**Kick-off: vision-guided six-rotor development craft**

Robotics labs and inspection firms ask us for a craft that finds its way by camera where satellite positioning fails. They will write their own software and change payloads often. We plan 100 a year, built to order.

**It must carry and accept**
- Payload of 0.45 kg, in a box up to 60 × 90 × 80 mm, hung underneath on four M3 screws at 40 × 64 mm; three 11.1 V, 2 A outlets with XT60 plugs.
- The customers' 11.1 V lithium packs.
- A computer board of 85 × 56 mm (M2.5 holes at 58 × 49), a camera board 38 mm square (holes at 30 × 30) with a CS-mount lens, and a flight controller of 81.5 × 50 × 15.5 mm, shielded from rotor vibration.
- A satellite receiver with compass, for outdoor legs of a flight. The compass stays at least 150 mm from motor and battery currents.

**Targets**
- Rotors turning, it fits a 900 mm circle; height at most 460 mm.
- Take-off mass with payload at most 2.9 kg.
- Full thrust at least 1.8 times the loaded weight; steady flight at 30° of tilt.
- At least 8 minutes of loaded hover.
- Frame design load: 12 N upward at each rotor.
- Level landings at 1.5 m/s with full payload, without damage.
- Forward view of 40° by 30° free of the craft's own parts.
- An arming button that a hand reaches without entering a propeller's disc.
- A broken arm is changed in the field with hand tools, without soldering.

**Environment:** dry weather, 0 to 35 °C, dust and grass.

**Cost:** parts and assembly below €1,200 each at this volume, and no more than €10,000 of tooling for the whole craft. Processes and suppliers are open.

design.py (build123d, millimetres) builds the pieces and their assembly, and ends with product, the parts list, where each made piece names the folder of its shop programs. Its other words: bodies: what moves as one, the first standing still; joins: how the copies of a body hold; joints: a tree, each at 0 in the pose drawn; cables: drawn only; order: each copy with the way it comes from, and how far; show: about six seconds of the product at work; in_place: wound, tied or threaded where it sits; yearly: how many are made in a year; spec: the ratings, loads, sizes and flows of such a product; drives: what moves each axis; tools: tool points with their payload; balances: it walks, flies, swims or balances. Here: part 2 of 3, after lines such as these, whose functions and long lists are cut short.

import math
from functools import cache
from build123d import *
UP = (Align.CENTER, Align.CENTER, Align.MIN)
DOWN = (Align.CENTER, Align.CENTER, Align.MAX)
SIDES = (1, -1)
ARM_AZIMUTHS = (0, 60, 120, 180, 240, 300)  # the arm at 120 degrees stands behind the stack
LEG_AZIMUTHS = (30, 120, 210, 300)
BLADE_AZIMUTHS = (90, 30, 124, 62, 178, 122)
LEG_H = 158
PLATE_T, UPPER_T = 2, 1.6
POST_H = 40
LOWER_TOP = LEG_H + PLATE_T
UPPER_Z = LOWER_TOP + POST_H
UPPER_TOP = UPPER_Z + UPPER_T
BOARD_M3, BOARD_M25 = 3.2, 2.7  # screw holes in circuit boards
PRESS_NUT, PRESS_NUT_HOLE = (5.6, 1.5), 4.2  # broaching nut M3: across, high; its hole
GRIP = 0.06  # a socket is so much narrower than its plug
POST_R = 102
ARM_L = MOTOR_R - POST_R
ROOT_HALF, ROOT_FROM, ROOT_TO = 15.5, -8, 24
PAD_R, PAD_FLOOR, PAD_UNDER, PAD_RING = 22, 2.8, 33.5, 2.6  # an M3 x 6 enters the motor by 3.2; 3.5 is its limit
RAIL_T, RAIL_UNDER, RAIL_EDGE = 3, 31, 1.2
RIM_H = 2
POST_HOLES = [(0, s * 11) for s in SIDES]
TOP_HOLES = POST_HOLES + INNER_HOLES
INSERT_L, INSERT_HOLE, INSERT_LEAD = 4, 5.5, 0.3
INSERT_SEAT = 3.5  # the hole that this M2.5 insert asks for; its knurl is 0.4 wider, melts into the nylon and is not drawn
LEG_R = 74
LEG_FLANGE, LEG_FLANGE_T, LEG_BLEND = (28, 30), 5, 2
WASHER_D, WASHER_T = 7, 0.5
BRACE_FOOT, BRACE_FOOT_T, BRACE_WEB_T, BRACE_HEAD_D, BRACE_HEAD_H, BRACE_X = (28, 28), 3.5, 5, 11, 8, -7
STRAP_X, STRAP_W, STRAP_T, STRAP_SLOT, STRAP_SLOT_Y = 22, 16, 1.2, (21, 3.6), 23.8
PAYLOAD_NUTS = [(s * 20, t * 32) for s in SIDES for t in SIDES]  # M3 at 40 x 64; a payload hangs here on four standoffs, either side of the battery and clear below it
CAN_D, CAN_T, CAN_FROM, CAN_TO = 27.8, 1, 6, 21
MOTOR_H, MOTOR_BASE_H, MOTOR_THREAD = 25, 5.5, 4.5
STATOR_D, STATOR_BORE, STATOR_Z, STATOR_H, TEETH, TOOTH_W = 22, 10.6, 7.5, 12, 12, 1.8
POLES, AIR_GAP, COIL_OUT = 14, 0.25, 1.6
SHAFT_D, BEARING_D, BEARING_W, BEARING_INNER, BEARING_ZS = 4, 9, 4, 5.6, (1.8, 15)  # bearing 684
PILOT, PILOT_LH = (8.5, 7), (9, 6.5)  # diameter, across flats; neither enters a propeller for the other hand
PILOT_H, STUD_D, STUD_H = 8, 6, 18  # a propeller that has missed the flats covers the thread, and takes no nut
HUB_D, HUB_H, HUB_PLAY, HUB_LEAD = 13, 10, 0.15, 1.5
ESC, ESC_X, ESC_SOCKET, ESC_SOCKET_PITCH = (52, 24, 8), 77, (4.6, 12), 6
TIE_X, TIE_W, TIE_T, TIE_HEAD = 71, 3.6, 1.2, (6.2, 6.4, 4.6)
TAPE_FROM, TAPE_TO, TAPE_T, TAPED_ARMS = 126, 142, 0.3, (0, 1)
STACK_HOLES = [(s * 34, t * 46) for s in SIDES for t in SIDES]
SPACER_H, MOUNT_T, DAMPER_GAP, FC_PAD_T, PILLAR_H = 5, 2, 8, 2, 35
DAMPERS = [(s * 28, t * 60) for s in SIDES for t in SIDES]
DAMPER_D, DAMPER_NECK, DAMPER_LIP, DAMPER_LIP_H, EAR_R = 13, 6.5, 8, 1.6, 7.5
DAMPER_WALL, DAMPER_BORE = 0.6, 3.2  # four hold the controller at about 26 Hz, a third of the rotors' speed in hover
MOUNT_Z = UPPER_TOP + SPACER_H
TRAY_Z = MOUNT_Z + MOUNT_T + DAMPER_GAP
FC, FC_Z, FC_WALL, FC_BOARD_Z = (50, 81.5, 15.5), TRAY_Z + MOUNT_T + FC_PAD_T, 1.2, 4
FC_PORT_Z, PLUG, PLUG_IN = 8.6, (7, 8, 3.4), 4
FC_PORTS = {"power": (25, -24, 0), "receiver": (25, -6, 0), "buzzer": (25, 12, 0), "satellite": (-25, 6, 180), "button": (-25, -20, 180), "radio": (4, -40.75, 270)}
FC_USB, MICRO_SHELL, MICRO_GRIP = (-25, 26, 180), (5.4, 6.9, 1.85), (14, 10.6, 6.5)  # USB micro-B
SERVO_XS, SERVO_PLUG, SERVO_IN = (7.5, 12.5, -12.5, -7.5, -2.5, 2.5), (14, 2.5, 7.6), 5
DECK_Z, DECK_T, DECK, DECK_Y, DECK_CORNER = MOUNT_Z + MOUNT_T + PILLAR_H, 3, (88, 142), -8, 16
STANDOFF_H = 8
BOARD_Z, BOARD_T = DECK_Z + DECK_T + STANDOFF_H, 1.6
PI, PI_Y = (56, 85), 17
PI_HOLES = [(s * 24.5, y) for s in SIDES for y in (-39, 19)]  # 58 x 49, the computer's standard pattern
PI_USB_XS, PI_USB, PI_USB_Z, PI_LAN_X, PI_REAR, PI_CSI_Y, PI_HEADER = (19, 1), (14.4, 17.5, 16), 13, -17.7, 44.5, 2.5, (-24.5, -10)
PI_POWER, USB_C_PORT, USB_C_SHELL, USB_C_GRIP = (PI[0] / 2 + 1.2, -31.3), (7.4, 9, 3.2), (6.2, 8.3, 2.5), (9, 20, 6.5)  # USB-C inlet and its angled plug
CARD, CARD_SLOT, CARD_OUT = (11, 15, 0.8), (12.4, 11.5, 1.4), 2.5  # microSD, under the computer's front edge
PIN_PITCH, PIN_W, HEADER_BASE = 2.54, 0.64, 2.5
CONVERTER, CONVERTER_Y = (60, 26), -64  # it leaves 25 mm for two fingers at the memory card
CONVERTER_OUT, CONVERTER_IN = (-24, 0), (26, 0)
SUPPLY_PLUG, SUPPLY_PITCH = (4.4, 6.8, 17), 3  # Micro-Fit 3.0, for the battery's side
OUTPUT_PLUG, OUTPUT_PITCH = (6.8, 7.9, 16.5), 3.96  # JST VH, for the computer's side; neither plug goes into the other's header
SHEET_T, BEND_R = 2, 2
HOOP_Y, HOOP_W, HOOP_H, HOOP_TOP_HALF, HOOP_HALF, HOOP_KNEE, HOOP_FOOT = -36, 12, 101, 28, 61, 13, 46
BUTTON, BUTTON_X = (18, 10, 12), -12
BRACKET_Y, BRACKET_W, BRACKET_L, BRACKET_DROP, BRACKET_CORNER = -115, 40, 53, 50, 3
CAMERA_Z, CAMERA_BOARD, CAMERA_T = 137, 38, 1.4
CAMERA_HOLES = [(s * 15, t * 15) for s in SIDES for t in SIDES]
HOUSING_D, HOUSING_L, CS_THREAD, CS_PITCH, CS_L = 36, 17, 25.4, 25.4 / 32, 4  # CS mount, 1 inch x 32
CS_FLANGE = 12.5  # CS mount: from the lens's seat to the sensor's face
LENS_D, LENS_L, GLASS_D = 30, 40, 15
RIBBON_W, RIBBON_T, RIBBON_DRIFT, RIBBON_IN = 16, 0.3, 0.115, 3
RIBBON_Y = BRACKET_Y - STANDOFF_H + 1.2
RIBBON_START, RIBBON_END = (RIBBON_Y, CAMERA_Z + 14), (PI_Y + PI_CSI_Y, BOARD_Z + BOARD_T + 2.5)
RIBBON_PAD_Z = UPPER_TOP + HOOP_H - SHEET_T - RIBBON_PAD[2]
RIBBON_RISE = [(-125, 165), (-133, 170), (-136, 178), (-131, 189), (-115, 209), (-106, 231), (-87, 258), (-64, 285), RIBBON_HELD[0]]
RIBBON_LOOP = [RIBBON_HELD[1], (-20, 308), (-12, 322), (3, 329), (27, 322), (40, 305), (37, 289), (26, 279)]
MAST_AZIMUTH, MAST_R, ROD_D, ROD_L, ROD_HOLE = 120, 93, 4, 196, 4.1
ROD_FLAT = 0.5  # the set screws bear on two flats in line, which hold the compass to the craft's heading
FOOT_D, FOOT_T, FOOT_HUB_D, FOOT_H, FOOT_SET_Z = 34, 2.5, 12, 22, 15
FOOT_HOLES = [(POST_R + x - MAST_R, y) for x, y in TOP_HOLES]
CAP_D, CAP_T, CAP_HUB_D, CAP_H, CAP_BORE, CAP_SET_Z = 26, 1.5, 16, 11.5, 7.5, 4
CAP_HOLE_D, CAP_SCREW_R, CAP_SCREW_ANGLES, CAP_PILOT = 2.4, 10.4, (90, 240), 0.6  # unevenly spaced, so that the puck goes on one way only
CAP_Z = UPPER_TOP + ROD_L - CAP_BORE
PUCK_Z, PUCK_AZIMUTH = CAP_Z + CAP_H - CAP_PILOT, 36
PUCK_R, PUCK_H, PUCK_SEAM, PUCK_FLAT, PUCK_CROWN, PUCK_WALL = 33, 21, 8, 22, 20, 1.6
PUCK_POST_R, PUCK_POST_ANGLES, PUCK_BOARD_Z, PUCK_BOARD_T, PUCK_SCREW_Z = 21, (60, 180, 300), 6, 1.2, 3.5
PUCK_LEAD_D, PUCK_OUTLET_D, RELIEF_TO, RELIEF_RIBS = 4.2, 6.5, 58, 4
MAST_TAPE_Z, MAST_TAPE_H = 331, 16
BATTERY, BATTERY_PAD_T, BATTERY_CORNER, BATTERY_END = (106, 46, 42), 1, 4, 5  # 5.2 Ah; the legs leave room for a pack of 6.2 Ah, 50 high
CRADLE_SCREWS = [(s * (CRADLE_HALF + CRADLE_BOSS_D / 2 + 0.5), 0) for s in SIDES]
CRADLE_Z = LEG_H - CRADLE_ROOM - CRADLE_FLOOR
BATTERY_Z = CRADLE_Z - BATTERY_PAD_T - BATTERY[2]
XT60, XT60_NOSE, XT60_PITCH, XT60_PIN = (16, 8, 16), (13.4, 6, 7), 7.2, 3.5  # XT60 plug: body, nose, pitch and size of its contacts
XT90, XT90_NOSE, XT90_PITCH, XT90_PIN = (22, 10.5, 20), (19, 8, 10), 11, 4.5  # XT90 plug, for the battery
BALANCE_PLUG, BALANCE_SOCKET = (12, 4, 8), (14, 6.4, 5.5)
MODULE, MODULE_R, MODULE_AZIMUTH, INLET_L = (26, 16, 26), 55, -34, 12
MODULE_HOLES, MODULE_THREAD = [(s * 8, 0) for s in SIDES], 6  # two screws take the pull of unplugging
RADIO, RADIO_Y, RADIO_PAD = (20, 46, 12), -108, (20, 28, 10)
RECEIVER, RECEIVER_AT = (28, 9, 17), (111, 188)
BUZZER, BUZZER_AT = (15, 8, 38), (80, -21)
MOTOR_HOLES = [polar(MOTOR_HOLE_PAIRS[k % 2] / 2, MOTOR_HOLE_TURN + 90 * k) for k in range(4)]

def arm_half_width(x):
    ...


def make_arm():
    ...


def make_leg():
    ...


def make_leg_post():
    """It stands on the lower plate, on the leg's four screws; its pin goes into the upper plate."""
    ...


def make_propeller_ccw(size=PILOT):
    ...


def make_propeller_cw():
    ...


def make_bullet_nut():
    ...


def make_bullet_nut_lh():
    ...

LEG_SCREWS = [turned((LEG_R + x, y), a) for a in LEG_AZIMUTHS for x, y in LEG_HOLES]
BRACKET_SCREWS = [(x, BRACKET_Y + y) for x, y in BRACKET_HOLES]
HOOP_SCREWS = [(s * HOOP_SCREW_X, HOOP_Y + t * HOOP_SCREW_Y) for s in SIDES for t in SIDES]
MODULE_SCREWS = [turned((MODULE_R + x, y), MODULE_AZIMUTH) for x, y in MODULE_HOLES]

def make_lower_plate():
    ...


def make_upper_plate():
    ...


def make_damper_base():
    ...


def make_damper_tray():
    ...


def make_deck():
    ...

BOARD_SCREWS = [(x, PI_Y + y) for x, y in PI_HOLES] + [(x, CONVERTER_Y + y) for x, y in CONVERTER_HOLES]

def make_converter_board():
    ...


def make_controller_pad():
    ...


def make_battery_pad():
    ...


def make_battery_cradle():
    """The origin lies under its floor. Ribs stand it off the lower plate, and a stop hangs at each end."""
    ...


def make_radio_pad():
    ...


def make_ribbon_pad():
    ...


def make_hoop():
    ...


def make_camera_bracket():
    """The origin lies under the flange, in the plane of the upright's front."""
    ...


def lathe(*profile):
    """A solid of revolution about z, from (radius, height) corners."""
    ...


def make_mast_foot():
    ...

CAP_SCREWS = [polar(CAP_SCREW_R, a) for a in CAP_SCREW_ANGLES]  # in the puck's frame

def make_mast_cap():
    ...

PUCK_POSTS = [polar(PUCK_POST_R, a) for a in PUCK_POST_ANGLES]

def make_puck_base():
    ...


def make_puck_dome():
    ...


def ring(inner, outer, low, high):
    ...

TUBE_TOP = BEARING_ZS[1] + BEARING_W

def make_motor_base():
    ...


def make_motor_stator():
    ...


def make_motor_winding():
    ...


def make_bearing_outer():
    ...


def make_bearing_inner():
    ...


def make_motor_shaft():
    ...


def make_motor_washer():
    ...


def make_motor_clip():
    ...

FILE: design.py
def make_motor_cap(size=PILOT):
    """Its stud is threaded right-hand or left-hand, whichever the propeller's drag tightens, and each hand has its own pilot."""
    can, top = CAN_D / 2, MOTOR_H - 0.6
    with BuildPart() as cap:
        add(lathe((SHAFT_D / 2, TUBE_TOP), (BEARING_INNER / 2, TUBE_TOP), (BEARING_INNER / 2, TUBE_TOP + 1), (5, CAN_TO + 1.2), (can - 2.2, CAN_TO + 1.2), (can - 2.2, CAN_TO - 1),
                  (can - CAN_T, CAN_TO - 1), (can - CAN_T, CAN_TO), (can, CAN_TO), (can, top - 1), (can - 1.4, top), (HUB_D / 2, top), (HUB_D / 2, MOTOR_H), (STUD_D / 2, MOTOR_H),
                  (STUD_D / 2, MOTOR_H + STUD_H - 0.6), (STUD_D / 2 - 0.6, MOTOR_H + STUD_H), (0, MOTOR_H + STUD_H), (0, MOTOR_H + 3), (SHAFT_D / 2, MOTOR_H + 3)))
        with BuildSketch(Plane.XY.offset(MOTOR_H)):
            Circle(size[0] / 2)
            Rectangle(size[1], HUB_D, mode=Mode.INTERSECT)
            Circle(STUD_D / 2 - 0.5, mode=Mode.SUBTRACT)
        extrude(amount=PILOT_H)
        pilot, end = size[0] / 2, MOTOR_H + PILOT_H
        add(lathe((pilot - 0.4, end), (pilot + 0.1, end - 0.5), (pilot + 0.1, end)), mode=Mode.SUBTRACT)  # lead-in
        with BuildSketch(Plane.XY.offset(CAN_TO + 1.2)):  # air outlets, open to the rim
            with PolarLocations(can - 1.5, 6, 30):
                SlotOverall(9.5, 5.4)
        extrude(amount=4, mode=Mode.SUBTRACT)
    return cap.part


def make_motor_ring():
    return ring(CAN_D - 2 * CAN_T, CAN_D, CAN_FROM, CAN_TO)


def make_motor_magnets():
    """Fourteen magnets in their bed of adhesive."""
    inner, outer = STATOR_D / 2 + AIR_GAP, CAN_D / 2 - CAN_T
    with BuildPart() as magnets:
        add(ring(2 * inner, 2 * outer, STATOR_Z, STATOR_Z + STATOR_H))
        with PolarLocations(outer - 0.3, POLES):
            Box(2, 1.1, MOTOR_H, align=(Align.MAX, Align.CENTER, Align.MIN), mode=Mode.SUBTRACT)
    return magnets.part


# ---------------------------------------------------------------- Speed controller, tie and tape (bought)

def rounded_box(size, radius, edge=0, align=UP):
    with BuildPart(mode=Mode.PRIVATE) as box:
        Box(*size, align=align)
        fillet(box.edges().filter_by(Axis.Z), radius)
        if edge:
            fillet(box.edges().group_by(Axis.Z)[-1], edge)
    return box.part


def make_esc_sleeve():
    length, width, height = ESC
    with BuildPart() as sleeve:
        with BuildSketch(Plane.YZ):
            RectangleRounded(width, height, 2.5)
            RectangleRounded(width - 1, height - 1, 2, mode=Mode.SUBTRACT)
        extrude(amount=length / 2 - 4, both=True)
        for s in SIDES:  # shrunk down at both ends
            for inset, mode in ((0, Mode.ADD), (1, Mode.SUBTRACT)):
                with BuildSketch(Plane.YZ.offset(s * (length / 2 - 4))):
                    RectangleRounded(width - inset, height - inset, 2.5 - inset / 2)
                with BuildSketch(Plane.YZ.offset(s * length / 2)):
                    RectangleRounded(width - 4 - inset, height - 2 - inset, 2.5 - inset / 2)
                loft(mode=mode)
        with Locations(Location((length / 2 - 11, 0, 0.2 - height / 2), (180, 0, 0))):
            add(rounded_box((12, width - 6, 2), 3, 1.5))  # the bulge over the phase leads' joints
    return sleeve.part


def make_esc_board():
    length, width, height = ESC
    with BuildPart() as board:  # inside its sleeve
        Box(length - 6, width - 2.5, 1.2)
        with Locations((3, 0, 0.6)):
            with GridLocations(9, 9, 3, 2):
                Box(6, 5, 1.7, align=UP)  # six transistors
        with Locations((3, 0, 2.3)):
            Box(30, width - 6, height / 2 - 2.8, align=UP)  # heat spreader
        with Locations((4, 0, -0.6)):
            Box(7, 7, 1.4, align=DOWN)  # processor
        with Locations(Location((-17, 0, 0), (90, 0, 0))):
            Cylinder(height / 2 - 0.5, 14)  # capacitor
        with Locations((2 - length / 2, 0, 0)):
            Box(4, 13, 2.4)  # solder lugs of the supply and signal leads
        with Locations(*[Location((length / 2 - 4, k * ESC_SOCKET_PITCH, 0), (0, 90, 0)) for k in (-1, 0, 1)]):
            Cylinder(ESC_SOCKET[0] / 2, ESC_SOCKET[1] + 4, align=UP)  # 3.5 mm bullet connectors, mated and sleeved
    return board.part


def make_cable_tie():
    half, top, under = arm_half_width(TIE_X - TIE_W / 2), POST_H + RIM_H, RAIL_UNDER - ESC[2]
    with BuildPart() as tie:
        with BuildSketch(Plane.YZ):
            with BuildSketch(mode=Mode.PRIVATE) as bundle:
                Polygon((half, top), (-half, top), (-half, RAIL_UNDER - 1), (-ESC[1] / 2, under), (ESC[1] / 2, under), (half, RAIL_UNDER - 1), align=None)
                fillet(bundle.vertices(), RAIL_EDGE)
            offset(bundle.sketch, TIE_T)
            add(bundle.sketch, mode=Mode.SUBTRACT)
        extrude(amount=TIE_W / 2, both=True)
        with Locations((0, half - 9, top + 0.2)):
            add(rounded_box(TIE_HEAD, 1, 0.5))
            Box(TIE_W, TIE_T, TIE_HEAD[2] + 1.5, align=UP)  # the tail, cut short
    return tie.part


def make_arm_tape():
    top, under = POST_H + RIM_H, RAIL_UNDER + 0.5
    with BuildPart() as tape:
        for grow, mode in ((TAPE_T, Mode.ADD), (0, Mode.SUBTRACT)):
            for x in (TAPE_FROM, TAPE_TO):
                half = arm_half_width(x) + grow
                side = [(half, top + grow), (half - RAIL_T, top + grow), (5, top + 3 + grow)]
                belly = [(half, under - grow), (8, under - 7.5 - grow)]
                with BuildSketch(Plane.YZ.offset(x - TAPE_FROM)):
                    Polygon(*side, *[(-y, z) for y, z in side[::-1] + belly], *belly[::-1], align=None)
            loft(ruled=True, mode=mode)
    return tape.part


# ---------------------------------------------------------------- Flight controller, computer, camera (bought)

def port_place(port):
    return Pos(port[0], port[1], FC_PORT_Z) * Rot(0, 0, port[2])


SERVO_PLACES = [port_place((x, FC[1] / 2, 90)) for x in SERVO_XS]
SOCKET_IN = 6


def controller_sockets():
    """The sockets' bodies, flush with the case."""
    with BuildPart(mode=Mode.PRIVATE) as sockets:
        with Locations(*[port_place(p) for p in (*FC_PORTS.values(), FC_USB)]):
            Box(SOCKET_IN, PLUG[1] + 2, PLUG[2] + 3.4, align=(Align.MAX, Align.CENTER, Align.CENTER))
        with Locations(port_place((0, FC[1] / 2, 90))):
            Box(SOCKET_IN, 2 * max(SERVO_XS) + 5, SERVO_PLUG[2] + 1.6, align=(Align.MAX, Align.CENTER, Align.CENTER))
    return sockets.part


def make_controller_case():
    with BuildPart() as case:
        add(rounded_box(FC, 7, 2))
        with Locations((0, 0, FC_WALL)):
            add(rounded_box([v - 2 * FC_WALL for v in FC], 6, 1), mode=Mode.SUBTRACT)
        add(controller_sockets(), mode=Mode.SUBTRACT)
    return case.part


def make_controller_board():
    with BuildPart() as board:  # inside its case
        with Locations((0, 0, FC_BOARD_Z)):
            add(rounded_box((FC[0] - 2 * FC_WALL, FC[1] - 2 * FC_WALL, 1.6), 6))
            with Locations((0, -12, 1.6)):
                Box(14, 14, 1.4, align=UP)  # processor
            with Locations((0, 20, 1.6)):
                Box(7, 7, 1.4, align=UP)  # failsafe processor
            with Locations(*[(x, 5, 1.6) for x in (-8, 0, 8)]):
                Box(4, 4, 1, align=UP)  # two inertial sensors and the barometer
        add(controller_sockets())
        for places, plug in (([port_place(p) for p in FC_PORTS.values()], make_signal_plug(GRIP)), (SERVO_PLACES, make_servo_plug(GRIP)), ([port_place(FC_USB)], make_micro_usb_plug(GRIP))):
            with Locations(*places):
                add(plug, mode=Mode.SUBTRACT)
    return board.part


@cache
def make_signal_plug(less=0):
    with BuildPart(mode=Mode.PRIVATE) as plug:
        with Locations((-PLUG_IN, 0, 0)):
            Box(PLUG[0], PLUG[1] - less, PLUG[2], align=(Align.MIN, Align.CENTER, Align.CENTER))
            Box(PLUG[0], 2, PLUG[2] / 2 + 0.7, align=(Align.MIN, Align.CENTER, Align.MIN))  # key
    return plug.part


@cache
def make_servo_plug(less=0):
    with BuildPart(mode=Mode.PRIVATE) as plug:
        with Locations((-SERVO_IN, 0, 0)):
            Box(SERVO_PLUG[0], SERVO_PLUG[1], SERVO_PLUG[2] - less, align=(Align.MIN, Align.CENTER, Align.CENTER))
        chamfer(plug.edges().filter_by(Axis.X).group_by(Axis.Y)[0], 0.8)  # key
    return plug.part


def make_micro_usb_plug(less=0):
    with BuildPart(mode=Mode.PRIVATE) as plug:
        with BuildSketch(Plane.YZ):
            RectangleRounded(*MICRO_GRIP[1:], 2)
        extrude(amount=MICRO_GRIP[0])
        Box(MICRO_SHELL[0], MICRO_SHELL[1] - less, MICRO_SHELL[2], align=(Align.MAX, Align.CENTER, Align.CENTER))
    return plug.part


def make_damper():
    neck, lip, waist, bore = DAMPER_NECK / 2, DAMPER_LIP / 2, DAMPER_GAP / 2, DAMPER_BORE / 2
    with BuildPart() as damper:
        with BuildSketch(Plane.XZ):
            with BuildLine():
                end = [(lip, waist), (neck, waist), (neck, waist + MOUNT_T), (lip, waist + MOUNT_T), (neck, waist + MOUNT_T + DAMPER_LIP_H), (bore, waist + MOUNT_T + DAMPER_LIP_H),
                       (bore, waist - DAMPER_WALL), (lip - DAMPER_WALL / 4, waist - DAMPER_WALL)]
                for s in SIDES:
                    Polyline(*[(r, s * z) for r, z in end])
                for (r, z), belly in ((end[0], DAMPER_D / 2), (end[-1], DAMPER_D / 2 - DAMPER_WALL)):
                    ThreePointArc((r, -z), (belly, 0), (r, z))
            make_face()
        revolve(axis=Axis.Z)
    return damper.part


RIBBON_X = RIBBON_DRIFT * (RIBBON_END[0] - RIBBON_Y)
USB_SHELL = (12, 9, 4.5)


def make_computer_board():
    with BuildPart() as board:
        add(rounded_box((*PI, BOARD_T), 3))
        with Locations(*PI_HOLES):
            Hole(BOARD_M25 / 2)
    return board.part


def make_computer_ports():
    """The metal shells of the rear ports: network and two double USB."""
    with BuildPart() as ports:
        with Locations(*[(x, PI_REAR, BOARD_T) for x in PI_USB_XS]):
            Box(*PI_USB, align=(Align.CENTER, Align.MAX, Align.MIN))
            with Locations((0, 0, PI_USB_Z - BOARD_T), (0, 0, 4)):
                Box(USB_SHELL[0] - GRIP, *USB_SHELL[1:], align=(Align.CENTER, Align.MAX, Align.CENTER), mode=Mode.SUBTRACT)
            with Locations(*[(s * PI_USB[0] / 2, -6, z) for s in SIDES for z in (4, 11.5)]):
                Box(0.6, 7, 2, mode=Mode.SUBTRACT)  # spring tabs
        with Locations((PI_LAN_X, PI_REAR, BOARD_T)):
            Box(16, 21, 13.5, align=(Align.CENTER, Align.MAX, Align.MIN))
            with Locations((0, 0, 6.5)):
                Box(12, 14, 8, align=(Align.CENTER, Align.MAX, Align.CENTER), mode=Mode.SUBTRACT)
        with Locations((0, PI_REAR - 10, BOARD_T)):
            Box(40, 4, 0.4, align=UP)  # their common earth
    return ports.part


def make_computer_side_port():
    with BuildPart() as port:
        Box(7.5, 7.5, 3.2, align=UP)
        fillet(port.edges().filter_by(Axis.X), 1)
        with Locations((1, 0, 1.6)):
            Box(6, 6, 1.8, mode=Mode.SUBTRACT)
    return port.part


def make_computer_processor():
    with BuildPart() as chip:
        Box(15, 15, 4, align=UP)
        with Locations((0, 0, 4)):
            with GridLocations(3.4, 0, 5, 1):
                Box(1.2, 15, 4, align=UP)  # heat sink
    return chip.part


def make_computer_header():
    with BuildPart() as header:
        Box(5, 51, HEADER_BASE, align=UP)
        with GridLocations(PIN_PITCH, PIN_PITCH, 2, 20):
            Box(PIN_W, PIN_W, HEADER_BASE + 6, align=UP)
    return header.part


def make_computer_chip():
    return rounded_box((8, 8, 1.2), 0.3)


def make_computer_jack():
    with BuildPart() as jack:
        Box(12, 7, 6, align=(Align.MAX, Align.CENTER, Align.MIN))
        with Locations(Location((2.5, 0, 3), (0, 90, 0))):
            Cylinder(2.9, 2.5, align=DOWN)
            Cylinder(1.8, 12, align=DOWN, mode=Mode.SUBTRACT)
    return jack.part


def usb_c_prism(size):
    """From the inlet's mouth, inward along -x."""
    with BuildPart(mode=Mode.PRIVATE) as prism:
        with BuildSketch(Plane.YZ):
            RectangleRounded(*size[1:], 1.1)
        extrude(amount=-size[0])
    return prism.part


def make_computer_power_port():
    with BuildPart() as port:
        add(usb_c_prism(USB_C_PORT))
        add(usb_c_prism((USB_C_SHELL[0], USB_C_SHELL[1], USB_C_SHELL[2] - GRIP)), mode=Mode.SUBTRACT)
    return port.part


def make_usb_c_plug():
    """Its lead leaves toward -y."""
    with BuildPart() as plug:
        add(usb_c_prism(USB_C_SHELL))
        with Locations((0, 6, 0)):
            add(rounded_box(USB_C_GRIP, 2.5, 1, (Align.MIN, Align.MAX, Align.CENTER)))
    return plug.part


def make_card_slot():
    """From the middle of the computer's front edge, under its board."""
    with BuildPart() as slot:
        with Locations((0, CARD[1] - CARD_OUT + 0.5, 0)):
            Box(*CARD_SLOT, align=(Align.CENTER, Align.MAX, Align.MAX))
        add(make_memory_card(GRIP), mode=Mode.SUBTRACT)
    return slot.part


def make_memory_card(less=0):
    with BuildPart(mode=Mode.PRIVATE) as card:
        with Locations((0, -CARD_OUT, -CARD_SLOT[2] / 2)):
            Box(*CARD[:2], CARD[2] - less, align=(Align.CENTER, Align.MIN, Align.CENTER))
    return card.part


def ribbon_socket():
    with BuildPart(mode=Mode.PRIVATE) as socket:
        with Locations((0, 0, -RIBBON_IN + 0.5)):
            Box(RIBBON_W + 5, 2.4, RIBBON_IN + 2.5, align=UP)
        Box(RIBBON_W, RIBBON_T - GRIP, RIBBON_IN, align=UP, mode=Mode.SUBTRACT)
    return socket.part


def ribbon_faces(points, *tangents):
    """Points on both faces of a free span of the ribbon."""
    way = Edge.make_spline(points, list(tangents), scale=False)
    return [[way.position_at(k / 50) + way.tangent_at(k / 50).rotate(Axis.Z, 90) * (s * RIBBON_T / 2) for k in range(51)] for s in SIDES]


def make_ribbon():
    """It is drawn where it lies: from the camera, round the radio, flat on its pad under the hoop and down to the computer."""
    plane = Plane((-RIBBON_W / 2, RIBBON_Y, 0), (RIBBON_DRIFT, 1, 0), (1, -RIBBON_DRIFT, 0))
    straight = Vector(0, RIBBON_IN + 1)  # its stiffened ends
    (start, end), rising, looping = ([Vector((y - RIBBON_Y) * math.hypot(1, RIBBON_DRIFT), z) for y, z in way] for way in ((RIBBON_START, RIBBON_END), RIBBON_RISE, RIBBON_LOOP))
    rise = ribbon_faces([start + straight, *rising], Vector(0, 1), Vector(1, 0))
    loop = ribbon_faces([*looping, end + straight], Vector(1, 0), Vector(0, -1))
    with BuildPart() as ribbon:
        with BuildSketch(plane):
            with BuildLine():
                for front, rear in zip(rise, loop):
                    Spline(*front)
                    Line(front[-1], rear[0])
                    Spline(*rear)
                for (one, other), k in ((rise, 0), (loop, -1)):
                    Polyline(one[k], one[k] - straight, other[k] - straight, other[k])
            make_face()
        extrude(amount=RIBBON_W, dir=(1, 0, 0))
    return ribbon.part


def make_camera_board():
    """On its back face; it looks along +z, and +y is up."""
    with BuildPart() as board:
        add(rounded_box((CAMERA_BOARD, CAMERA_BOARD, CAMERA_T), 1.5))
        with Locations(*CAMERA_HOLES):
            Hole(BOARD_M25 / 2)
        with Locations((0, 0, CAMERA_T)):
            Box(11, 9.5, HOUSING_L - CS_FLANGE, align=UP)  # image sensor on its carrier
    return board.part


def make_camera_housing():
    r, thread = HOUSING_D / 2, CS_THREAD / 2
    with BuildPart() as housing:
        add(lathe((r - 4, 0), (r, 0), (r, 10.5), (r - 2, 10.5), (r - 2, 11.5), (r, 11.5), (r, 14), (r - 2.5, 14), (r - 2.5, HOUSING_L), (thread, HOUSING_L), (thread, 9), (r - 4, 9)))
        with BuildSketch(Plane.XY.offset(11.5)):  # grip of the back-focus ring
            with PolarLocations(r + 0.5, 18):
                Circle(1.2)
        extrude(amount=2.5, mode=Mode.SUBTRACT)
        with Locations((0, 1 - r, 0)):  # tripod foot
            Box(14, 4, 10.5, align=(Align.CENTER, Align.MAX, Align.MIN))
            with Locations((0, -2.5, 0)):
                add(rounded_box((22, 7, 20), 2, 1.5, (Align.CENTER, Align.MAX, Align.MIN)))
        with Locations((0, r - 1, 5)):  # clamp of the back-focus ring
            Box(10, 4.5, 5.5, align=(Align.CENTER, Align.MIN, Align.MIN))
    return housing.part


def make_lens_barrel():
    r, thread, glass = LENS_D / 2, CS_THREAD / 2, GLASS_D / 2
    with BuildPart() as barrel:
        add(lathe((glass, 0), (glass - 1, 0), (glass - 1, -CS_L), (thread, -CS_L), (thread, 0), (r - 1, 0), (r - 1, 4), (r, 4), (r, 12), (r - 1, 12), (r - 1, 14), (r, 14), (r, 22), (r - 1.2, 22), (r - 1.2, 26), (r, 28),
                  (r, LENS_L - 0.8), (r - 0.8, LENS_L), (r - 3.5, LENS_L), (r - 4, LENS_L - 2), (glass + 1.5, LENS_L - 2.5), (glass - 0.6, LENS_L - 4.5), (glass, LENS_L - 5)))
        for z in (5, 15):  # ribs of the iris and focus rings, and their locking screws
            with BuildSketch(Plane.XY.offset(z)):
                with PolarLocations(r, 24):
                    Rectangle(1, 1.4)
            extrude(amount=6, mode=Mode.SUBTRACT)
            with Locations(Rot(0, 0, 37.5) * Plane.YZ.location * Pos(0, z + 3, r - 1.5)):
                Cylinder(1.5, 5, align=UP)
    return barrel.part


def make_lens_glass():
    with BuildPart() as glass:
        with BuildSketch(Plane.XZ):
            with BuildLine():
                Polyline((0, LENS_L - 2.5), (0, 0), (GLASS_D / 2, 0), (GLASS_D / 2, LENS_L - 5))
                RadiusArc((GLASS_D / 2, LENS_L - 5), (0, LENS_L - 2.5), -12.5)
            make_face()
        revolve(axis=Axis.Z)
    return glass.part


# ---------------------------------------------------------------- Puck's inside, mast, battery, plugs and small units (bought)

def make_satellite_module():
    with BuildPart() as module:
        Cylinder(PUCK_POST_R + 4, PUCK_BOARD_T, align=UP)
        with Locations(*PUCK_POSTS):
            Hole(1.3)
        Box(16, 12, 2.4, align=DOWN)  # receiver and compass under their shield
        with Locations((0, 0, PUCK_BOARD_T)):
            add(rounded_box((25, 25, 4), 2))  # patch antenna
            with Locations((PUCK_POST_R - 1, 0, 0)):
                Box(5, 10, 3.4, align=UP)  # socket of the lead
    return module.part


def make_strain_relief():
    """Along z, from the puck's middle."""
    bore, neck, wall = PUCK_LEAD_D / 2, PUCK_OUTLET_D / 2, PUCK_R - PUCK_WALL
    with BuildPart() as relief:
        add(lathe((bore, wall - 4.4), (neck + 0.7, wall - 4.4), (neck + 0.7, wall - 2.8), (neck, wall - 2.8), (neck, PUCK_R + 0.1), (neck + 1.7, PUCK_R + 0.1), (neck + 0.9, RELIEF_TO), (bore, RELIEF_TO)))
        with Locations(*[(0, 0, RELIEF_TO - 4.5 * (k + 1)) for k in range(RELIEF_RIBS)]):
            add(ring(2 * neck + 0.6, 4 * neck, 0, 1.5), mode=Mode.SUBTRACT)
    return relief.part


def make_mast_rod():
    r = ROD_D / 2
    with BuildPart() as rod:
        add(lathe((0, 0), (r - 0.3, 0), (r, 0.3), (r, ROD_L - 0.3), (r - 0.3, ROD_L), (0, ROD_L)))
        with Locations(*[(r, 0, z) for z in (FOOT_SET_Z, ROD_L - CAP_BORE + CAP_SET_Z)]):
            Box(2 * ROD_FLAT, ROD_D, 5, mode=Mode.SUBTRACT)
    return rod.part


LEAD_OFFSET = (ROD_D + PUCK_LEAD_D) / 2 + 0.4


def make_mast_tape():
    with BuildPart() as tape:
        with BuildSketch():
            for grow, mode in ((TAPE_T, Mode.ADD), (0, Mode.SUBTRACT)):
                Circle(ROD_HOLE / 2 + grow, mode=mode)
                with Locations((LEAD_OFFSET, 0)):
                    Circle(PUCK_LEAD_D / 2 + 0.4 + grow, mode=mode)
                Rectangle(LEAD_OFFSET, ROD_HOLE + 2 * grow, align=(Align.MIN, Align.CENTER), mode=mode)
        extrude(amount=MAST_TAPE_H)
    return tape.part


def battery_section(inset):
    with BuildSketch(Plane.YZ, mode=Mode.PRIVATE) as section:
        with Locations((0, BATTERY[2] / 2)):
            RectangleRounded(BATTERY[1] - 2 * inset, BATTERY[2] - 2 * inset, BATTERY_CORNER - inset)
    return section.sketch


def make_battery_wrap():
    with BuildPart() as wrap:
        extrude(battery_section(0), amount=BATTERY[0] / 2 - BATTERY_END, both=True)
        extrude(battery_section(0.6), amount=BATTERY[0] / 2, both=True, mode=Mode.SUBTRACT)
    return wrap.part


def make_battery_cells():
    with BuildPart() as cells:  # three pouches on one another
        extrude(battery_section(0.6), amount=BATTERY[0] / 2 - BATTERY_END, both=True)
        with Locations(*[(0, 0, BATTERY[2] * k / 3) for k in (1, 2)]):
            Box(BATTERY[0] - 4 * BATTERY_END, BATTERY[1], 0.4, mode=Mode.SUBTRACT)
    return cells.part


def make_battery_end():
    with BuildPart() as end:  # taped over the tabs
        extrude(battery_section(0), amount=BATTERY_END)
        fillet(end.edges().group_by(Axis.X)[-1], 2.5)
    return end.part


def make_battery_strap():
    height = LOWER_TOP - BATTERY_Z
    with BuildPart() as strap:
        with BuildSketch(Plane.YZ):
            with BuildSketch(mode=Mode.PRIVATE) as bundle:
                Rectangle(BATTERY[1], height, align=(Align.CENTER, Align.MIN))
                fillet(bundle.vertices().group_by(Axis.Y)[0], BATTERY_CORNER)
                fillet(bundle.vertices().group_by(Axis.Y)[-1], 1)
            offset(bundle.sketch, STRAP_T)
            with Locations((0, -1.5 * STRAP_T)):
                Rectangle(BATTERY[1] - 3 * BATTERY_CORNER, 1.5 * STRAP_T)  # where hook and loop overlap
            add(bundle.sketch, mode=Mode.SUBTRACT)
        extrude(amount=STRAP_W / 2, both=True)
    return strap.part


def xt_prism(width, depth, low, high):
    """The keyed section of an XT plug: two corners are cut off."""
    with BuildPart(mode=Mode.PRIVATE) as prism:
        with BuildSketch(Plane.XY.offset(low)) as section:
            Rectangle(width, depth)
            chamfer(section.vertices().group_by(Axis.X)[-1], depth / 3.5)
        extrude(amount=high - low)
    return prism.part


def xt_plug(body, nose, pitch, pin):
    """The leads enter at z = 0; the nose points along +z."""
    width, depth, length = body
    with BuildPart(mode=Mode.PRIVATE) as plug:
        add(xt_prism(width, depth, 0, length))
        add(xt_prism(*nose[:2], length, length + nose[2]))
        with Locations((0, 0, length + nose[2])):
            with GridLocations(pitch - 0.6, 0, 2, 1):
                Cylinder(pin / 2, nose[2], align=DOWN, mode=Mode.SUBTRACT)
        with Locations(*[(-1, s * depth / 2, length - z) for s in SIDES for z in (2, 4, 6)]):
            Box(width - 7, 0.8, 1, mode=Mode.SUBTRACT)  # finger ribs
    return plug.part


def xt_mate(body, nose, length):
    with BuildPart(mode=Mode.PRIVATE) as mate:
        add(xt_prism(*body[:2], body[2], body[2] + length))
        add(xt_prism(nose[0] - GRIP, nose[1] - GRIP, body[2], body[2] + nose[2]), mode=Mode.SUBTRACT)
    return mate.part


def make_xt60_plug():
    return xt_plug(XT60, XT60_NOSE, XT60_PITCH, XT60_PIN)


def make_xt60_cap():
    return xt_mate(XT60, XT60_NOSE, 36)


def make_battery_plug():
    return xt_plug(XT90, XT90_NOSE, XT90_PITCH, XT90_PIN)


def make_module_inlet():
    return xt_mate(XT90, XT90_NOSE, INLET_L)


def make_plug_sleeve():
    with BuildPart() as sleeve:
        with BuildSketch(Plane.XY.offset(-14)):
            SlotOverall(XT60[0] - 3, XT60[1] - 2)
        with BuildSketch():
            SlotOverall(XT60[0] - 1, XT60[1])
        loft()
        with BuildSketch():
            SlotOverall(XT60_PITCH + 3.6, 3.6)
        extrude(amount=-14, mode=Mode.SUBTRACT)
    return sleeve.part


def make_power_module():
    with BuildPart() as module:
        add(rounded_box(MODULE, 2.5, 1.5))
        with Locations(*MODULE_HOLES):
            Cylinder(1.5, MODULE_THREAD, align=UP, mode=Mode.SUBTRACT)  # M3
    return module.part


def make_radio():
    with BuildPart() as radio:
        add(rounded_box(RADIO, 2, 1.5))
        with Locations(*[(s * RADIO[0] / 2, -6, RADIO[2] / 2) for s in SIDES]):
            Box(1, 18, 4, mode=Mode.SUBTRACT)
    return radio.part


def make_receiver():
    return rounded_box(RECEIVER, 1.5, 1)


def make_buzzer():
    with BuildPart() as buzzer:
        add(rounded_box(BUZZER, 1.5, 1))
        with Locations(Plane.XZ * Pos(0, BUZZER[2] - 10, BUZZER[1] / 2)):
            Cylinder(1, 3, align=DOWN, mode=Mode.SUBTRACT)  # sound hole
    return buzzer.part


def make_button_body():
    with BuildPart() as body:
        add(rounded_box(BUTTON, 1.5, align=DOWN))
        with Locations((0, -BUTTON[1] / 2, -BUTTON[2] / 2)):
            Box(6.4, 3, 9.4, align=(Align.CENTER, Align.MIN, Align.CENTER), mode=Mode.SUBTRACT)
    return body.part


def make_button_cap():
    with BuildPart() as cap:
        with Locations((0, 3 - BUTTON[1] / 2, -BUTTON[2] / 2)):
            Box(6, 4.5, 9, align=(Align.CENTER, Align.MAX, Align.CENTER))
        fillet(cap.edges().group_by(Axis.Y)[0], 0.6)
    return cap.part


def latched_plug(size, header):
    """A plug in its header, with the latch that hooks over the header's ramp on -x."""
    with BuildPart(mode=Mode.PRIVATE) as plug:
        Box(*size, align=UP)
        Box(*header, align=UP)
        with Locations((-size[0] / 2, 0, header[2] - 3)):
            Box(1.4, 3, size[2] - header[2] + 1, align=(Align.MAX, Align.CENTER, Align.MIN))
    return plug.part


def make_supply_plug():
    return latched_plug(SUPPLY_PLUG, (5, 9.7, 9.9))


def make_output_plug():
    return latched_plug(OUTPUT_PLUG, (7.4, 7.9, 7))


def make_balance_plug(less=0):
    with BuildPart(mode=Mode.PRIVATE) as plug:
        Box(BALANCE_PLUG[0] - less, *BALANCE_PLUG[1:], align=DOWN)
        with Locations(*[(s * 3.5, 2, -2) for s in SIDES]):
            Box(1, 1.6, 6, align=DOWN)  # keys
    return plug.part


def make_balance_socket():
    with BuildPart() as socket:
        with Locations((0, 0.4, -BALANCE_PLUG[2] - 1)):
            Box(*BALANCE_SOCKET, align=UP)
        add(make_balance_plug(GRIP), mode=Mode.SUBTRACT)
    return socket.part


def make_usb_plug():
    """USB-A: the shell points along -y."""
    with BuildPart() as plug:
        Box(*USB_SHELL, align=(Align.CENTER, Align.MAX, Align.CENTER))
        with BuildSketch(Plane.XZ):
            RectangleRounded(15, 8, 2.4)
        extrude(amount=-22)
        with Locations(Location((0, 22, 0), (-90, 0, 0))):
            Cone(3.6, 2.6, 10, align=UP)
    return plug.part


# ---------------------------------------------------------------- Fasteners (bought)

CAP_HEADS = {2.5: (4.5, 2), 3: (5.5, 2.5)}  # ISO 4762: head, key
BUTTON_HEADS = {2.5: (4.7, 1.4, 1.5), 3: (5.7, 1.65, 2)}  # ISO 7380: head, height, key
PAN_HEADS = {2.2: (4.2, 1.8), 2.9: (5.5, 2.4)}  # tapping screws: head, height

def socket_screw(d, length, head, top, key):
    with BuildPart(mode=Mode.PRIVATE) as screw:
        add(lathe((0, -length), (d / 2 - 0.3, -length), (d / 2, 0.3 - length), (d / 2, 0), *head, (0, top)))
        with BuildSketch(Plane.XY.offset(top)):
            RegularPolygon(key / 2, 6, major_radius=False)
        extrude(amount=-0.55 * max(top, 1.8), mode=Mode.SUBTRACT)
    return screw.part


def make_cap_screw(d, length):
    head, key = CAP_HEADS[d]
    return socket_screw(d, length, [(head / 2, 0), (head / 2, d - 0.25), (head / 2 - 0.25, d)], d, key)


def make_button_screw(d, length):
    head, top, key = BUTTON_HEADS[d]
    return socket_screw(d, length, [(head / 2, 0), (head / 2, 0.25), (head / 2 - 0.6, 0.65 * top), (0.65 * key, top)], top, key)


def make_set_screw(length):
    return socket_screw(3, length, [], 0, 1.5)


def make_tapping_screw(d, length):
    head, top = PAN_HEADS[d]
    with BuildPart() as screw:
        add(lathe((0, -length), (d / 10, -length), (d / 2, 0.8 * d - length), (d / 2, 0), (head / 2, 0), (head / 2, 0.57 * top), (head / 3, top), (0, top)))
        with Locations((0, 0, top)):
            for turn in (0, 90):
                Box(head / 2, 0.5, 1, rotation=(0, 0, turn), align=DOWN, mode=Mode.SUBTRACT)
    return screw.part


def hexagon(across, height, bore):
    with BuildPart(mode=Mode.PRIVATE) as prism:
        with BuildSketch():
            RegularPolygon(across / 2, 6, major_radius=False)
            Circle(bore / 2, mode=Mode.SUBTRACT)
        extrude(amount=height)
    return prism.part


def make_lock_nut():
    with BuildPart() as nut:
        add(hexagon(5.5, 2.4, 3))
        add(lathe((1.5, 2.4), (2.6, 2.4), (2.2, 4), (1.5, 4)))
    return nut.part


def make_standoff():
    return hexagon(5, STANDOFF_H, 2.5)


def make_pillar():
    return hexagon(5.5, PILLAR_H, 3)


def make_spacer():
    return hexagon(5.5, SPACER_H, 3)


def make_press_nut():
    """Its body stands on z = 0, and its knurled shank cuts into the board below."""
    (d, height), shank = PRESS_NUT, (PRESS_NUT_HOLE + GRIP) / 2  # the knurl's teeth, 4.7 across, are not drawn
    return lathe((1.5, -height), (shank - 0.3, -height), (shank, 0.3 - height), (shank, 0), (d / 2, 0), (d / 2, height), (1.5, height))


def make_leg_washer():
    return ring(3.2, WASHER_D, 0, WASHER_T)


def make_insert():
    return ring(2.5, INSERT_SEAT, -INSERT_L, 0)


# ---------------------------------------------------------------- Places

FLIP = Rot(180, 0, 0)
ARMS = [Rot(0, 0, a) * Pos(POST_R, 0, LOWER_TOP) for a in ARM_AZIMUTHS]
MOTORS = [arm * Pos(ARM_L, 0, POST_H) for arm in ARMS]
ROTORS = [motor * Rot(0, 0, blade - a) for motor, blade, a in zip(MOTORS, BLADE_AZIMUTHS, ARM_AZIMUTHS)]
HUBS = [rotor * Pos(0, 0, MOTOR_H) for rotor in ROTORS]
CW_ROTORS, RED_ROTOR, CCW_ROTORS = (0, 2, 4), 1, (3, 5)
RIGHT_HAND, LEFT_HAND = (RED_ROTOR, *CCW_ROTORS), CW_ROTORS  # threads of studs and nuts
LEGS = [Rot(0, 0, a) * Pos(LEG_R, 0, 0) for a in LEG_AZIMUTHS]
ESC_Z = RAIL_UNDER - ESC[2] / 2
MAST = Rot(0, 0, MAST_AZIMUTH) * Pos(MAST_R, 0, 0)
MAST_TOP = MAST * Rot(0, 0, PUCK_AZIMUTH - MAST_AZIMUTH)
PUCK = MAST_TOP * Pos(0, 0, PUCK_Z)
CONTROLLER = Pos(0, 0, FC_Z)
COMPUTER = Pos(0, PI_Y, BOARD_Z)
POWER_PORT = COMPUTER * Pos(*PI_POWER, BOARD_T + USB_C_PORT[2] / 2)
CARD_PLACE = COMPUTER * Pos(0, -PI[1] / 2, 0)
CONVERTER_PLACE = Pos(0, CONVERTER_Y, BOARD_Z) * Rot(0, 0, 180)
SUPPLY_PLACE, OUTPUT_PLACE = (CONVERTER_PLACE * Pos(*p, BOARD_T) for p in (CONVERTER_IN, CONVERTER_OUT))
CAMERA = Pos(0, BRACKET_Y, CAMERA_Z) * Rot(90, 0, 0)  # on the bracket's front
LENS = CAMERA * Pos(0, 0, STANDOFF_H + CAMERA_T + HOUSING_L)
POWER = Rot(0, 0, MODULE_AZIMUTH) * Pos(MODULE_R, 0, LOWER_TOP)
MAIN_PLUG = POWER * Pos(MODULE[0] / 2 + INLET_L + XT90[2], 0, MODULE[2] / 2) * Rot(0, -90, 0)
SPARE_OUTLET = Pos(63, -72, 77) * Rot(0, 0, PUCK_AZIMUTH) * Rot(0, 138, 0) * Rot(0, 0, 230)
OUTLETS = [Pos(62, 66, 89) * Rot(0, 0, 290) * FLIP, Pos(78, 64, 87) * Rot(0, 0, 60) * FLIP]
BALANCE = Pos(82, -28, 109) * Rot(0, 0, 100)
USB_PLUG = COMPUTER * Pos(PI_USB_XS[0], PI_REAR, PI_USB_Z)
ARMING = Pos(BUTTON_X, HOOP_Y, UPPER_TOP + HOOP_H - SHEET_T)
RECEIVER_PLACE = Pos(RECEIVER_AT[0], -ROOT_HALF - RECEIVER[1] / 2, RECEIVER_AT[1])
UNDER_MAST = ARM_AZIMUTHS.index(MAST_AZIMUTH)

if __name__ == "__main__":
    arm, leg, insert, bullet_nut, cw, ccw = make_arm(), make_leg(), make_insert(), make_bullet_nut(), make_propeller_cw(), make_propeller_ccw()
    motor_base, stator, winding, outer_race, inner_race = make_motor_base(), make_motor_stator(), make_motor_winding(), make_bearing_outer(), make_bearing_inner()
    shaft, washer, clip, cap, flux_ring, magnets = make_motor_shaft(), make_motor_washer(), make_motor_clip(), make_motor_cap(), make_motor_ring(), make_motor_magnets()
    esc_sleeve, esc_board, tie, tape = make_esc_sleeve(), make_esc_board(), make_cable_tie(), make_arm_tape()
    frame_screw, motor_screw, leg_screw, foot_screw = make_cap_screw(2.5, 6), make_cap_screw(3, 6), make_button_screw(3, 16), make_cap_screw(2.5, 8)
    sheet_screw, stack_screw, deck_screw, board_screw = make_button_screw(3, 10), make_cap_screw(3, 16), make_button_screw(2.5, 6), make_button_screw(2.5, 5)
    lock_nut, standoff, pillar, spacer, damper, puck_screw = make_lock_nut(), make_standoff(), make_pillar(), make_spacer(), make_damper(), make_tapping_screw(2.2, 9.5)
    leg_washer, strap, battery_end, xt60, side_port, socket = make_leg_washer(), make_battery_strap(), make_battery_end(), make_xt60_plug(), make_computer_side_port(), ribbon_socket()
    leg_post, left_nut, press_nut, short_screw, chip = make_leg_post(), make_bullet_nut_lh(), make_press_nut(), make_button_screw(3, 6), make_computer_chip()
    left_cap, cradle_screw, cap_screw = make_motor_cap(PILOT_LH), make_tapping_screw(2.9, 9.5), make_tapping_screw(2.2, 6.5)
    assembly = Compound(children=[
        Pos(0, 0, LEG_H) * make_lower_plate(),  # Lower plate-1
        Pos(0, 0, UPPER_Z) * make_upper_plate(),  # Upper plate-1
        *[Pos(x, y, LOWER_TOP) * press_nut for x, y in PAYLOAD_NUTS],  # Press nut
        *[Pos(x, y, UPPER_Z) * FLIP * press_nut for x, y in HOOP_SCREWS],  # Press nut
        *[place * leg for place in LEGS],  # Leg
        *[place * Pos(0, 0, LOWER_TOP) * leg_post for place in LEGS],  # Leg post
        *[Pos(x, y, LEG_H - LEG_FLANGE_T) * FLIP * leg_washer for x, y in LEG_SCREWS],  # Leg washer
        *[Pos(x, y, LEG_H - LEG_FLANGE_T - WASHER_T) * FLIP * leg_screw for x, y in LEG_SCREWS],  # Leg screw
        *[Pos(x, y, LOWER_TOP + BRACE_FOOT_T) * lock_nut for x, y in LEG_SCREWS],  # Lock nut
        *[place * arm for place in ARMS],  # Arm
        *[place * Pos(x, y, POST_H) * insert for place in ARMS for x, y in TOP_HOLES],  # Insert
        *[place * Pos(x, y, 0) * FLIP * insert for place in ARMS for x, y in POST_HOLES],  # Insert
        *[place * Pos(x, y, -PLATE_T) * FLIP * frame_screw for place in ARMS for x, y in POST_HOLES],  # Frame screw
        *[place * Pos(x, y, POST_H + UPPER_T) * frame_screw for k, place in enumerate(ARMS) if k != UNDER_MAST for x, y in TOP_HOLES],  # Frame screw
        *[place * motor_base for place in MOTORS],  # Motor base
        *[place * stator for place in MOTORS],  # Motor stator
        *[place * winding for place in MOTORS],  # Motor winding
        *[place * Pos(0, 0, z) * outer_race for place in MOTORS for z in BEARING_ZS],  # Motor bearing outer
        *[place * Pos(0, 0, z) * inner_race for place in ROTORS for z in BEARING_ZS],  # Motor bearing inner
        *[place * shaft for place in ROTORS],  # Motor shaft
        *[place * washer for place in ROTORS],  # Motor washer
        *[place * clip for place in ROTORS],  # Motor clip
        *[ROTORS[k] * cap for k in RIGHT_HAND],  # Motor cap
        *[ROTORS[k] * left_cap for k in LEFT_HAND],  # Motor cap LH
        *[place * flux_ring for place in ROTORS],  # Motor ring
        *[place * magnets for place in ROTORS],  # Motor magnets
        *[place * Pos(x, y, -PAD_FLOOR) * FLIP * motor_screw for place in MOTORS for x, y in MOTOR_HOLES],  # Motor screw
        *[HUBS[k] * cw for k in CW_ROTORS],  # Propeller CW
        *[HUBS[k] * ccw for k in CCW_ROTORS],  # Propeller CCW
        HUBS[RED_ROTOR] * ccw,  # Red propeller CCW-1
        *[HUBS[k] * Pos(0, 0, HUB_H) * bullet_nut for k in RIGHT_HAND],  # Bullet nut
        *[HUBS[k] * Pos(0, 0, HUB_H) * left_nut for k in LEFT_HAND],  # Bullet nut LH
        *[place * Pos(ESC_X, 0, ESC_Z) * esc_sleeve for place in ARMS],  # Speed controller sleeve
        *[place * Pos(ESC_X, 0, ESC_Z) * esc_board for place in ARMS],  # Speed controller board
        *[place * Pos(TIE_X, 0, 0) * tie for place in ARMS],  # Cable tie
        *[ARMS[k] * Pos(TAPE_FROM, 0, 0) * tape for k in TAPED_ARMS],  # Arm tape
        *[Pos(x, y, UPPER_TOP) * spacer for x, y in STACK_HOLES],  # Spacer
        Pos(0, 0, MOUNT_Z) * make_damper_base(),  # Damper base-1
        *[Pos(x, y, TRAY_Z - DAMPER_GAP / 2) * damper for x, y in DAMPERS],  # Damper
        Pos(0, 0, TRAY_Z) * make_damper_tray(),  # Damper tray-1
        Pos(0, 0, TRAY_Z + MOUNT_T) * make_controller_pad(),  # Controller pad-1
        CONTROLLER * make_controller_case(),  # Flight controller case-1
        CONTROLLER * make_controller_board(),  # Flight controller board-1
        *[CONTROLLER * port_place(p) * make_signal_plug() for p in FC_PORTS.values()],  # Signal plug
        CONTROLLER * port_place(FC_USB) * make_micro_usb_plug(),  # Micro USB plug-1
        *[CONTROLLER * place * make_servo_plug() for place in SERVO_PLACES],  # Servo plug
        *[Pos(x, y, MOUNT_Z + MOUNT_T) * pillar for x, y in STACK_HOLES],  # Pillar
        *[Pos(x, y, UPPER_Z) * FLIP * stack_screw for x, y in STACK_HOLES],  # Stack screw
        Pos(0, 0, DECK_Z) * make_deck(),  # Deck-1
        *[Pos(x, y, DECK_Z + DECK_T) * sheet_screw for x, y in STACK_HOLES],  # Sheet screw
        *[Pos(x, y, DECK_Z + DECK_T) * standoff for x, y in BOARD_SCREWS],  # Standoff
        *[Pos(x, y, DECK_Z) * FLIP * deck_screw for x, y in BOARD_SCREWS],  # Deck screw
        *[Pos(x, y, BOARD_Z + BOARD_T) * board_screw for x, y in BOARD_SCREWS],  # Board screw
        COMPUTER * make_computer_board(),  # Computer board-1
        COMPUTER * make_computer_ports(),  # Computer ports-1
        *[COMPUTER * Pos(PI[0] / 2 - 2.5, y, BOARD_T) * side_port for y in (-16.5, -3)],  # Computer side port
        POWER_PORT * make_computer_power_port(),  # Computer power port-1
        POWER_PORT * make_usb_c_plug(),  # USB-C plug-1
        COMPUTER * Pos(PI[0] / 2, 11.5, BOARD_T) * make_computer_jack(),  # Computer jack-1
        *[COMPUTER * Pos(x, y, BOARD_T) * chip for x, y in ((-4, 3), (3, 17), (-11, 15), (13, -31))],  # Computer chip
        COMPUTER * Pos(0, 4 - PI[1] / 2, BOARD_T + RIBBON_IN - 0.5) * ribbon_socket(),  # Computer display socket-1
        CARD_PLACE * make_card_slot(),  # Computer card slot-1
        CARD_PLACE * make_memory_card(),  # Memory card-1
        COMPUTER * Pos(-4, -13, BOARD_T) * make_computer_processor(),  # Computer processor-1
        COMPUTER * Pos(*PI_HEADER, BOARD_T) * make_computer_header(),  # Computer header-1
        Pos(RIBBON_X, *RIBBON_END) * socket,  # Computer ribbon socket-1
        USB_PLUG * make_usb_plug(),  # USB plug-1
        CONVERTER_PLACE * make_converter_board(),  # Converter board-1
        SUPPLY_PLACE * make_supply_plug(),  # Supply plug-1
        OUTPUT_PLACE * make_output_plug(),  # Output plug-1
        Pos(0, HOOP_Y, UPPER_TOP) * make_hoop(),  # Hoop-1
        *[Pos(x, y, UPPER_TOP + SHEET_T) * short_screw for x, y in HOOP_SCREWS],  # Short screw
        ARMING * make_button_body(),  # Arming button body-1
        ARMING * make_button_cap(),  # Arming button cap-1
        Pos(0, BRACKET_Y, LOWER_TOP) * make_camera_bracket(),  # Camera bracket-1
        *[Pos(x, y, LEG_H) * FLIP * sheet_screw for x, y in BRACKET_SCREWS],  # Sheet screw
        *[Pos(x, y, LOWER_TOP + SHEET_T) * lock_nut for x, y in BRACKET_SCREWS],  # Lock nut
        *[CAMERA * Pos(x, y, 0) * standoff for x, y in CAMERA_HOLES],  # Standoff
        *[CAMERA * Pos(x, y, -SHEET_T) * FLIP * board_screw for x, y in CAMERA_HOLES],  # Board screw
        *[CAMERA * Pos(x, y, STANDOFF_H + CAMERA_T) * board_screw for x, y in CAMERA_HOLES],  # Board screw
        CAMERA * Pos(0, 0, STANDOFF_H) * make_camera_board(),  # Camera board-1
        CAMERA * Pos(0, 0, STANDOFF_H + CAMERA_T) * make_camera_housing(),  # Camera housing-1
        Pos(0, *RIBBON_START) * socket,  # Camera ribbon socket-1
        LENS * make_lens_barrel(),  # Lens barrel-1
        LENS * make_lens_glass(),  # Lens glass-1
        Location() * make_ribbon(),  # Ribbon cable-1
        Pos(RIBBON_DRIFT * (HOOP_Y - RIBBON_Y), HOOP_Y, RIBBON_PAD_Z) * make_ribbon_pad(),  # Ribbon pad-1
        Pos(0, BRACKET_Y + 4 + RADIO_PAD[1] / 2, LOWER_TOP + SHEET_T) * make_radio_pad(),  # Radio pad-1
        Pos(0, RADIO_Y, LOWER_TOP + SHEET_T + RADIO_PAD[2]) * make_radio(),  # Telemetry radio-1
        RECEIVER_PLACE * make_receiver(),  # Receiver-1
        Pos(*BUZZER_AT, LOWER_TOP) * make_buzzer(),  # Buzzer-1
        POWER * make_power_module(),  # Power module-1
        *[Pos(x, y, LEG_H) * FLIP * short_screw for x, y in MODULE_SCREWS],  # Short screw
        MAIN_PLUG * make_module_inlet(),  # Power module inlet-1
        MAIN_PLUG * make_battery_plug(),  # Battery plug-1
        *[place * xt60 for place in (SPARE_OUTLET, *OUTLETS)],  # XT60 plug
        SPARE_OUTLET * make_xt60_cap(),  # XT60 cap-1
        OUTLETS[1] * make_plug_sleeve(),  # Plug sleeve-1
        BALANCE * make_balance_plug(),  # Balance plug-1
        BALANCE * make_balance_socket(),  # Balance socket-1
        Pos(0, 0, CRADLE_Z) * make_battery_cradle(),  # Battery cradle-1
        *[Pos(x, y, LOWER_TOP) * cradle_screw for x, y in CRADLE_SCREWS],  # Cradle screw
        Pos(0, 0, CRADLE_Z - BATTERY_PAD_T) * make_battery_pad(),  # Battery pad-1
        Pos(0, 0, BATTERY_Z) * make_battery_wrap(),  # Battery wrap-1
        Pos(0, 0, BATTERY_Z) * make_battery_cells(),  # Battery cells-1
        *[Rot(0, 0, a) * Pos(BATTERY[0] / 2 - BATTERY_END, 0, BATTERY_Z) * battery_end for a in (0, 180)],  # Battery end
        *[Pos(s * STRAP_X, 0, BATTERY_Z) * strap for s in SIDES],  # Battery strap
        MAST * Pos(0, 0, UPPER_TOP) * make_mast_foot(),  # Mast foot-1
        *[MAST * Pos(x, y, UPPER_TOP + FOOT_T) * foot_screw for x, y in FOOT_HOLES],  # Foot screw
        MAST * Pos(0, 0, UPPER_TOP) * make_mast_rod(),  # Mast rod-1
        MAST * Pos(ROD_D / 2 - ROD_FLAT + 4, 0, UPPER_TOP + FOOT_SET_Z) * Rot(0, 90, 0) * make_set_screw(4),  # Foot set screw-1
        MAST * Pos(0, 0, CAP_Z) * make_mast_cap(),  # Mast cap-1
        MAST * Pos(ROD_D / 2 - ROD_FLAT + 5, 0, CAP_Z + CAP_SET_Z) * Rot(0, 90, 0) * make_set_screw(5),  # Cap set screw-1
        MAST_TOP * Pos(0, 0, MAST_TAPE_Z) * make_mast_tape(),  # Mast tape-1
        PUCK * make_puck_base(),  # Puck base-1
        PUCK * Pos(0, 0, PUCK_BOARD_Z) * make_satellite_module(),  # Satellite module-1
        PUCK * Pos(0, 0, PUCK_SEAM) * Rot(0, 90, 0) * make_strain_relief(),  # Strain relief-1
        PUCK * make_puck_dome(),  # Puck dome-1
        *[PUCK * Pos(x, y, PUCK_SCREW_Z) * FLIP * puck_screw for x, y in PUCK_POSTS],  # Puck screw
        *[PUCK * Pos(x, y, CAP_PILOT - CAP_T) * FLIP * cap_screw for x, y in CAP_SCREWS],  # Mast cap screw
    ])


# ---------------------------------------------------------------- Product

def copies(piece, first, last=None):
    return [f"{piece}-{k}" for k in range(first, (last or first) + 1)]


def each(piece, k, count=1):
    """The copies of a piece that belong to limb k, where every limb has count of them."""
    return copies(piece, k * count + 1, (k + 1) * count)


def at(place, x, y, z):
    return [round(v, 2) for v in (place * Pos(x, y, z)).position]


def along(place, x, y, z):
    return [round(b - a, 3) for a, b in zip(place.position, (place * Pos(x, y, z)).position)]


def made(folder, material, finish, **more):
    return {"folder": folder, "material": material, "finish": finish, **more}


def bought(name, material, finish, grams, **more):
    return {"bought": name, "material": material, "finish": finish, "grams": grams, **more}


def thread(male, d, pitch, start, end, **more):
    return {"male": male, "d": d, "pitch": pitch, "from": list(start), "to": list(end), **more}


def put(names, way=(0, 0, 1), travel=30):
    return {"put": [names] if isinstance(names, str) else list(names), "from": list(way), "travel": travel}


def lead(d, finish, points, start, end, place=Location(), held=()):
    """A cable on the frame through these points; it leaves the first along start, reaches the last along end, and runs straight on from each point whose number is in held."""
    spots = [Vector(at(place, *p)) for p in points]
    ways = [Vector(along(place, *start)), *((b - a).normalized() + (c - b).normalized() for a, b, c in zip(spots, spots[1:], spots[2:])), Vector(along(place, *end))]
    for k in held:
        ways[k] = ways[k + 1] = spots[k + 1] - spots[k]
    return {"d": d, "finish": finish, "through": [["frame", [round(v, 2) for v in p], [round(v, 3) for v in w.normalized()]] for p, w in zip(spots, ways)]}


def port(name, out=0):
    """Where a lead leaves its plug in the flight controller."""
    return tuple(at(CONTROLLER * port_place(FC_PORTS[name]), PLUG[0] - PLUG_IN + out, 0, 0))


MOTOR = "brushless outrunner motor 2212, 920 KV, 11.1 V, 15 A, shaft M6, sold in pairs of opposite threads: right-hand on a pilot 8.5 with flats at 7, left-hand on 9 with flats at 6.5"
PROPELLER = "two-blade propeller 10 x 4.5 inch, {}, balanced, hub {} with flats at {}"
SPEED_CONTROLLER = "brushless speed controller 30 A, 11.1 V, with bullet connectors"
FLIGHT_CONTROLLER = "flight controller 81.5 x 50 x 15.5, 5 V 1.5 W, with inertial sensors and barometer"
BOARD_COMPUTER = "single-board computer 85 x 56, 5 V 6 W"
CAMERA_MODULE = "camera module 38 x 38, 12 megapixels, CS mount"
CS_LENS = "lens 6 mm, CS mount"
PACK = "lithium polymer flight pack 3S 11.1 V 5.2 Ah 30 C, with balance lead"
POWER_MODULE = "cased power module 150 A with XT90 inlet, current sensor and 5.3 V 3 A regulator"
ARMING_BUTTON = "arming push button with lamp, 3.3 V"
RED, BLACK, ORANGE = "#e02820 plastic", "black rubber", "#e8823c plastic"
ROTOR_PARTS = ("Motor shaft", "Motor washer", "Motor clip", "Motor ring", "Motor magnets")
PROPELLERS = ["Propeller CW-1", "Red propeller CCW-1", "Propeller CW-2", "Propeller CCW-1", "Propeller CW-3", "Propeller CCW-2"]
COMPUTER_PARTS = ["Computer processor-1", "Computer header-1", *copies("Computer side port", 1, 2), "Computer power port-1", "Computer jack-1", *copies("Computer chip", 1, 4), "Computer display socket-1", "Computer card slot-1"]
CONVERTER_PLUGS = ["Supply plug-1", "Output plug-1"]
LIMBS = range(len(ARM_AZIMUTHS))
BELOW = (0, 0, -1)
FRONT, REAR = (0, -1, 0), (0, 1, 0)


def handed(piece, k):
    """The copy of a threaded piece on rotor k."""
    return f"{piece} LH-{LEFT_HAND.index(k) + 1}" if k in LEFT_HAND else f"{piece}-{RIGHT_HAND.index(k) + 1}"
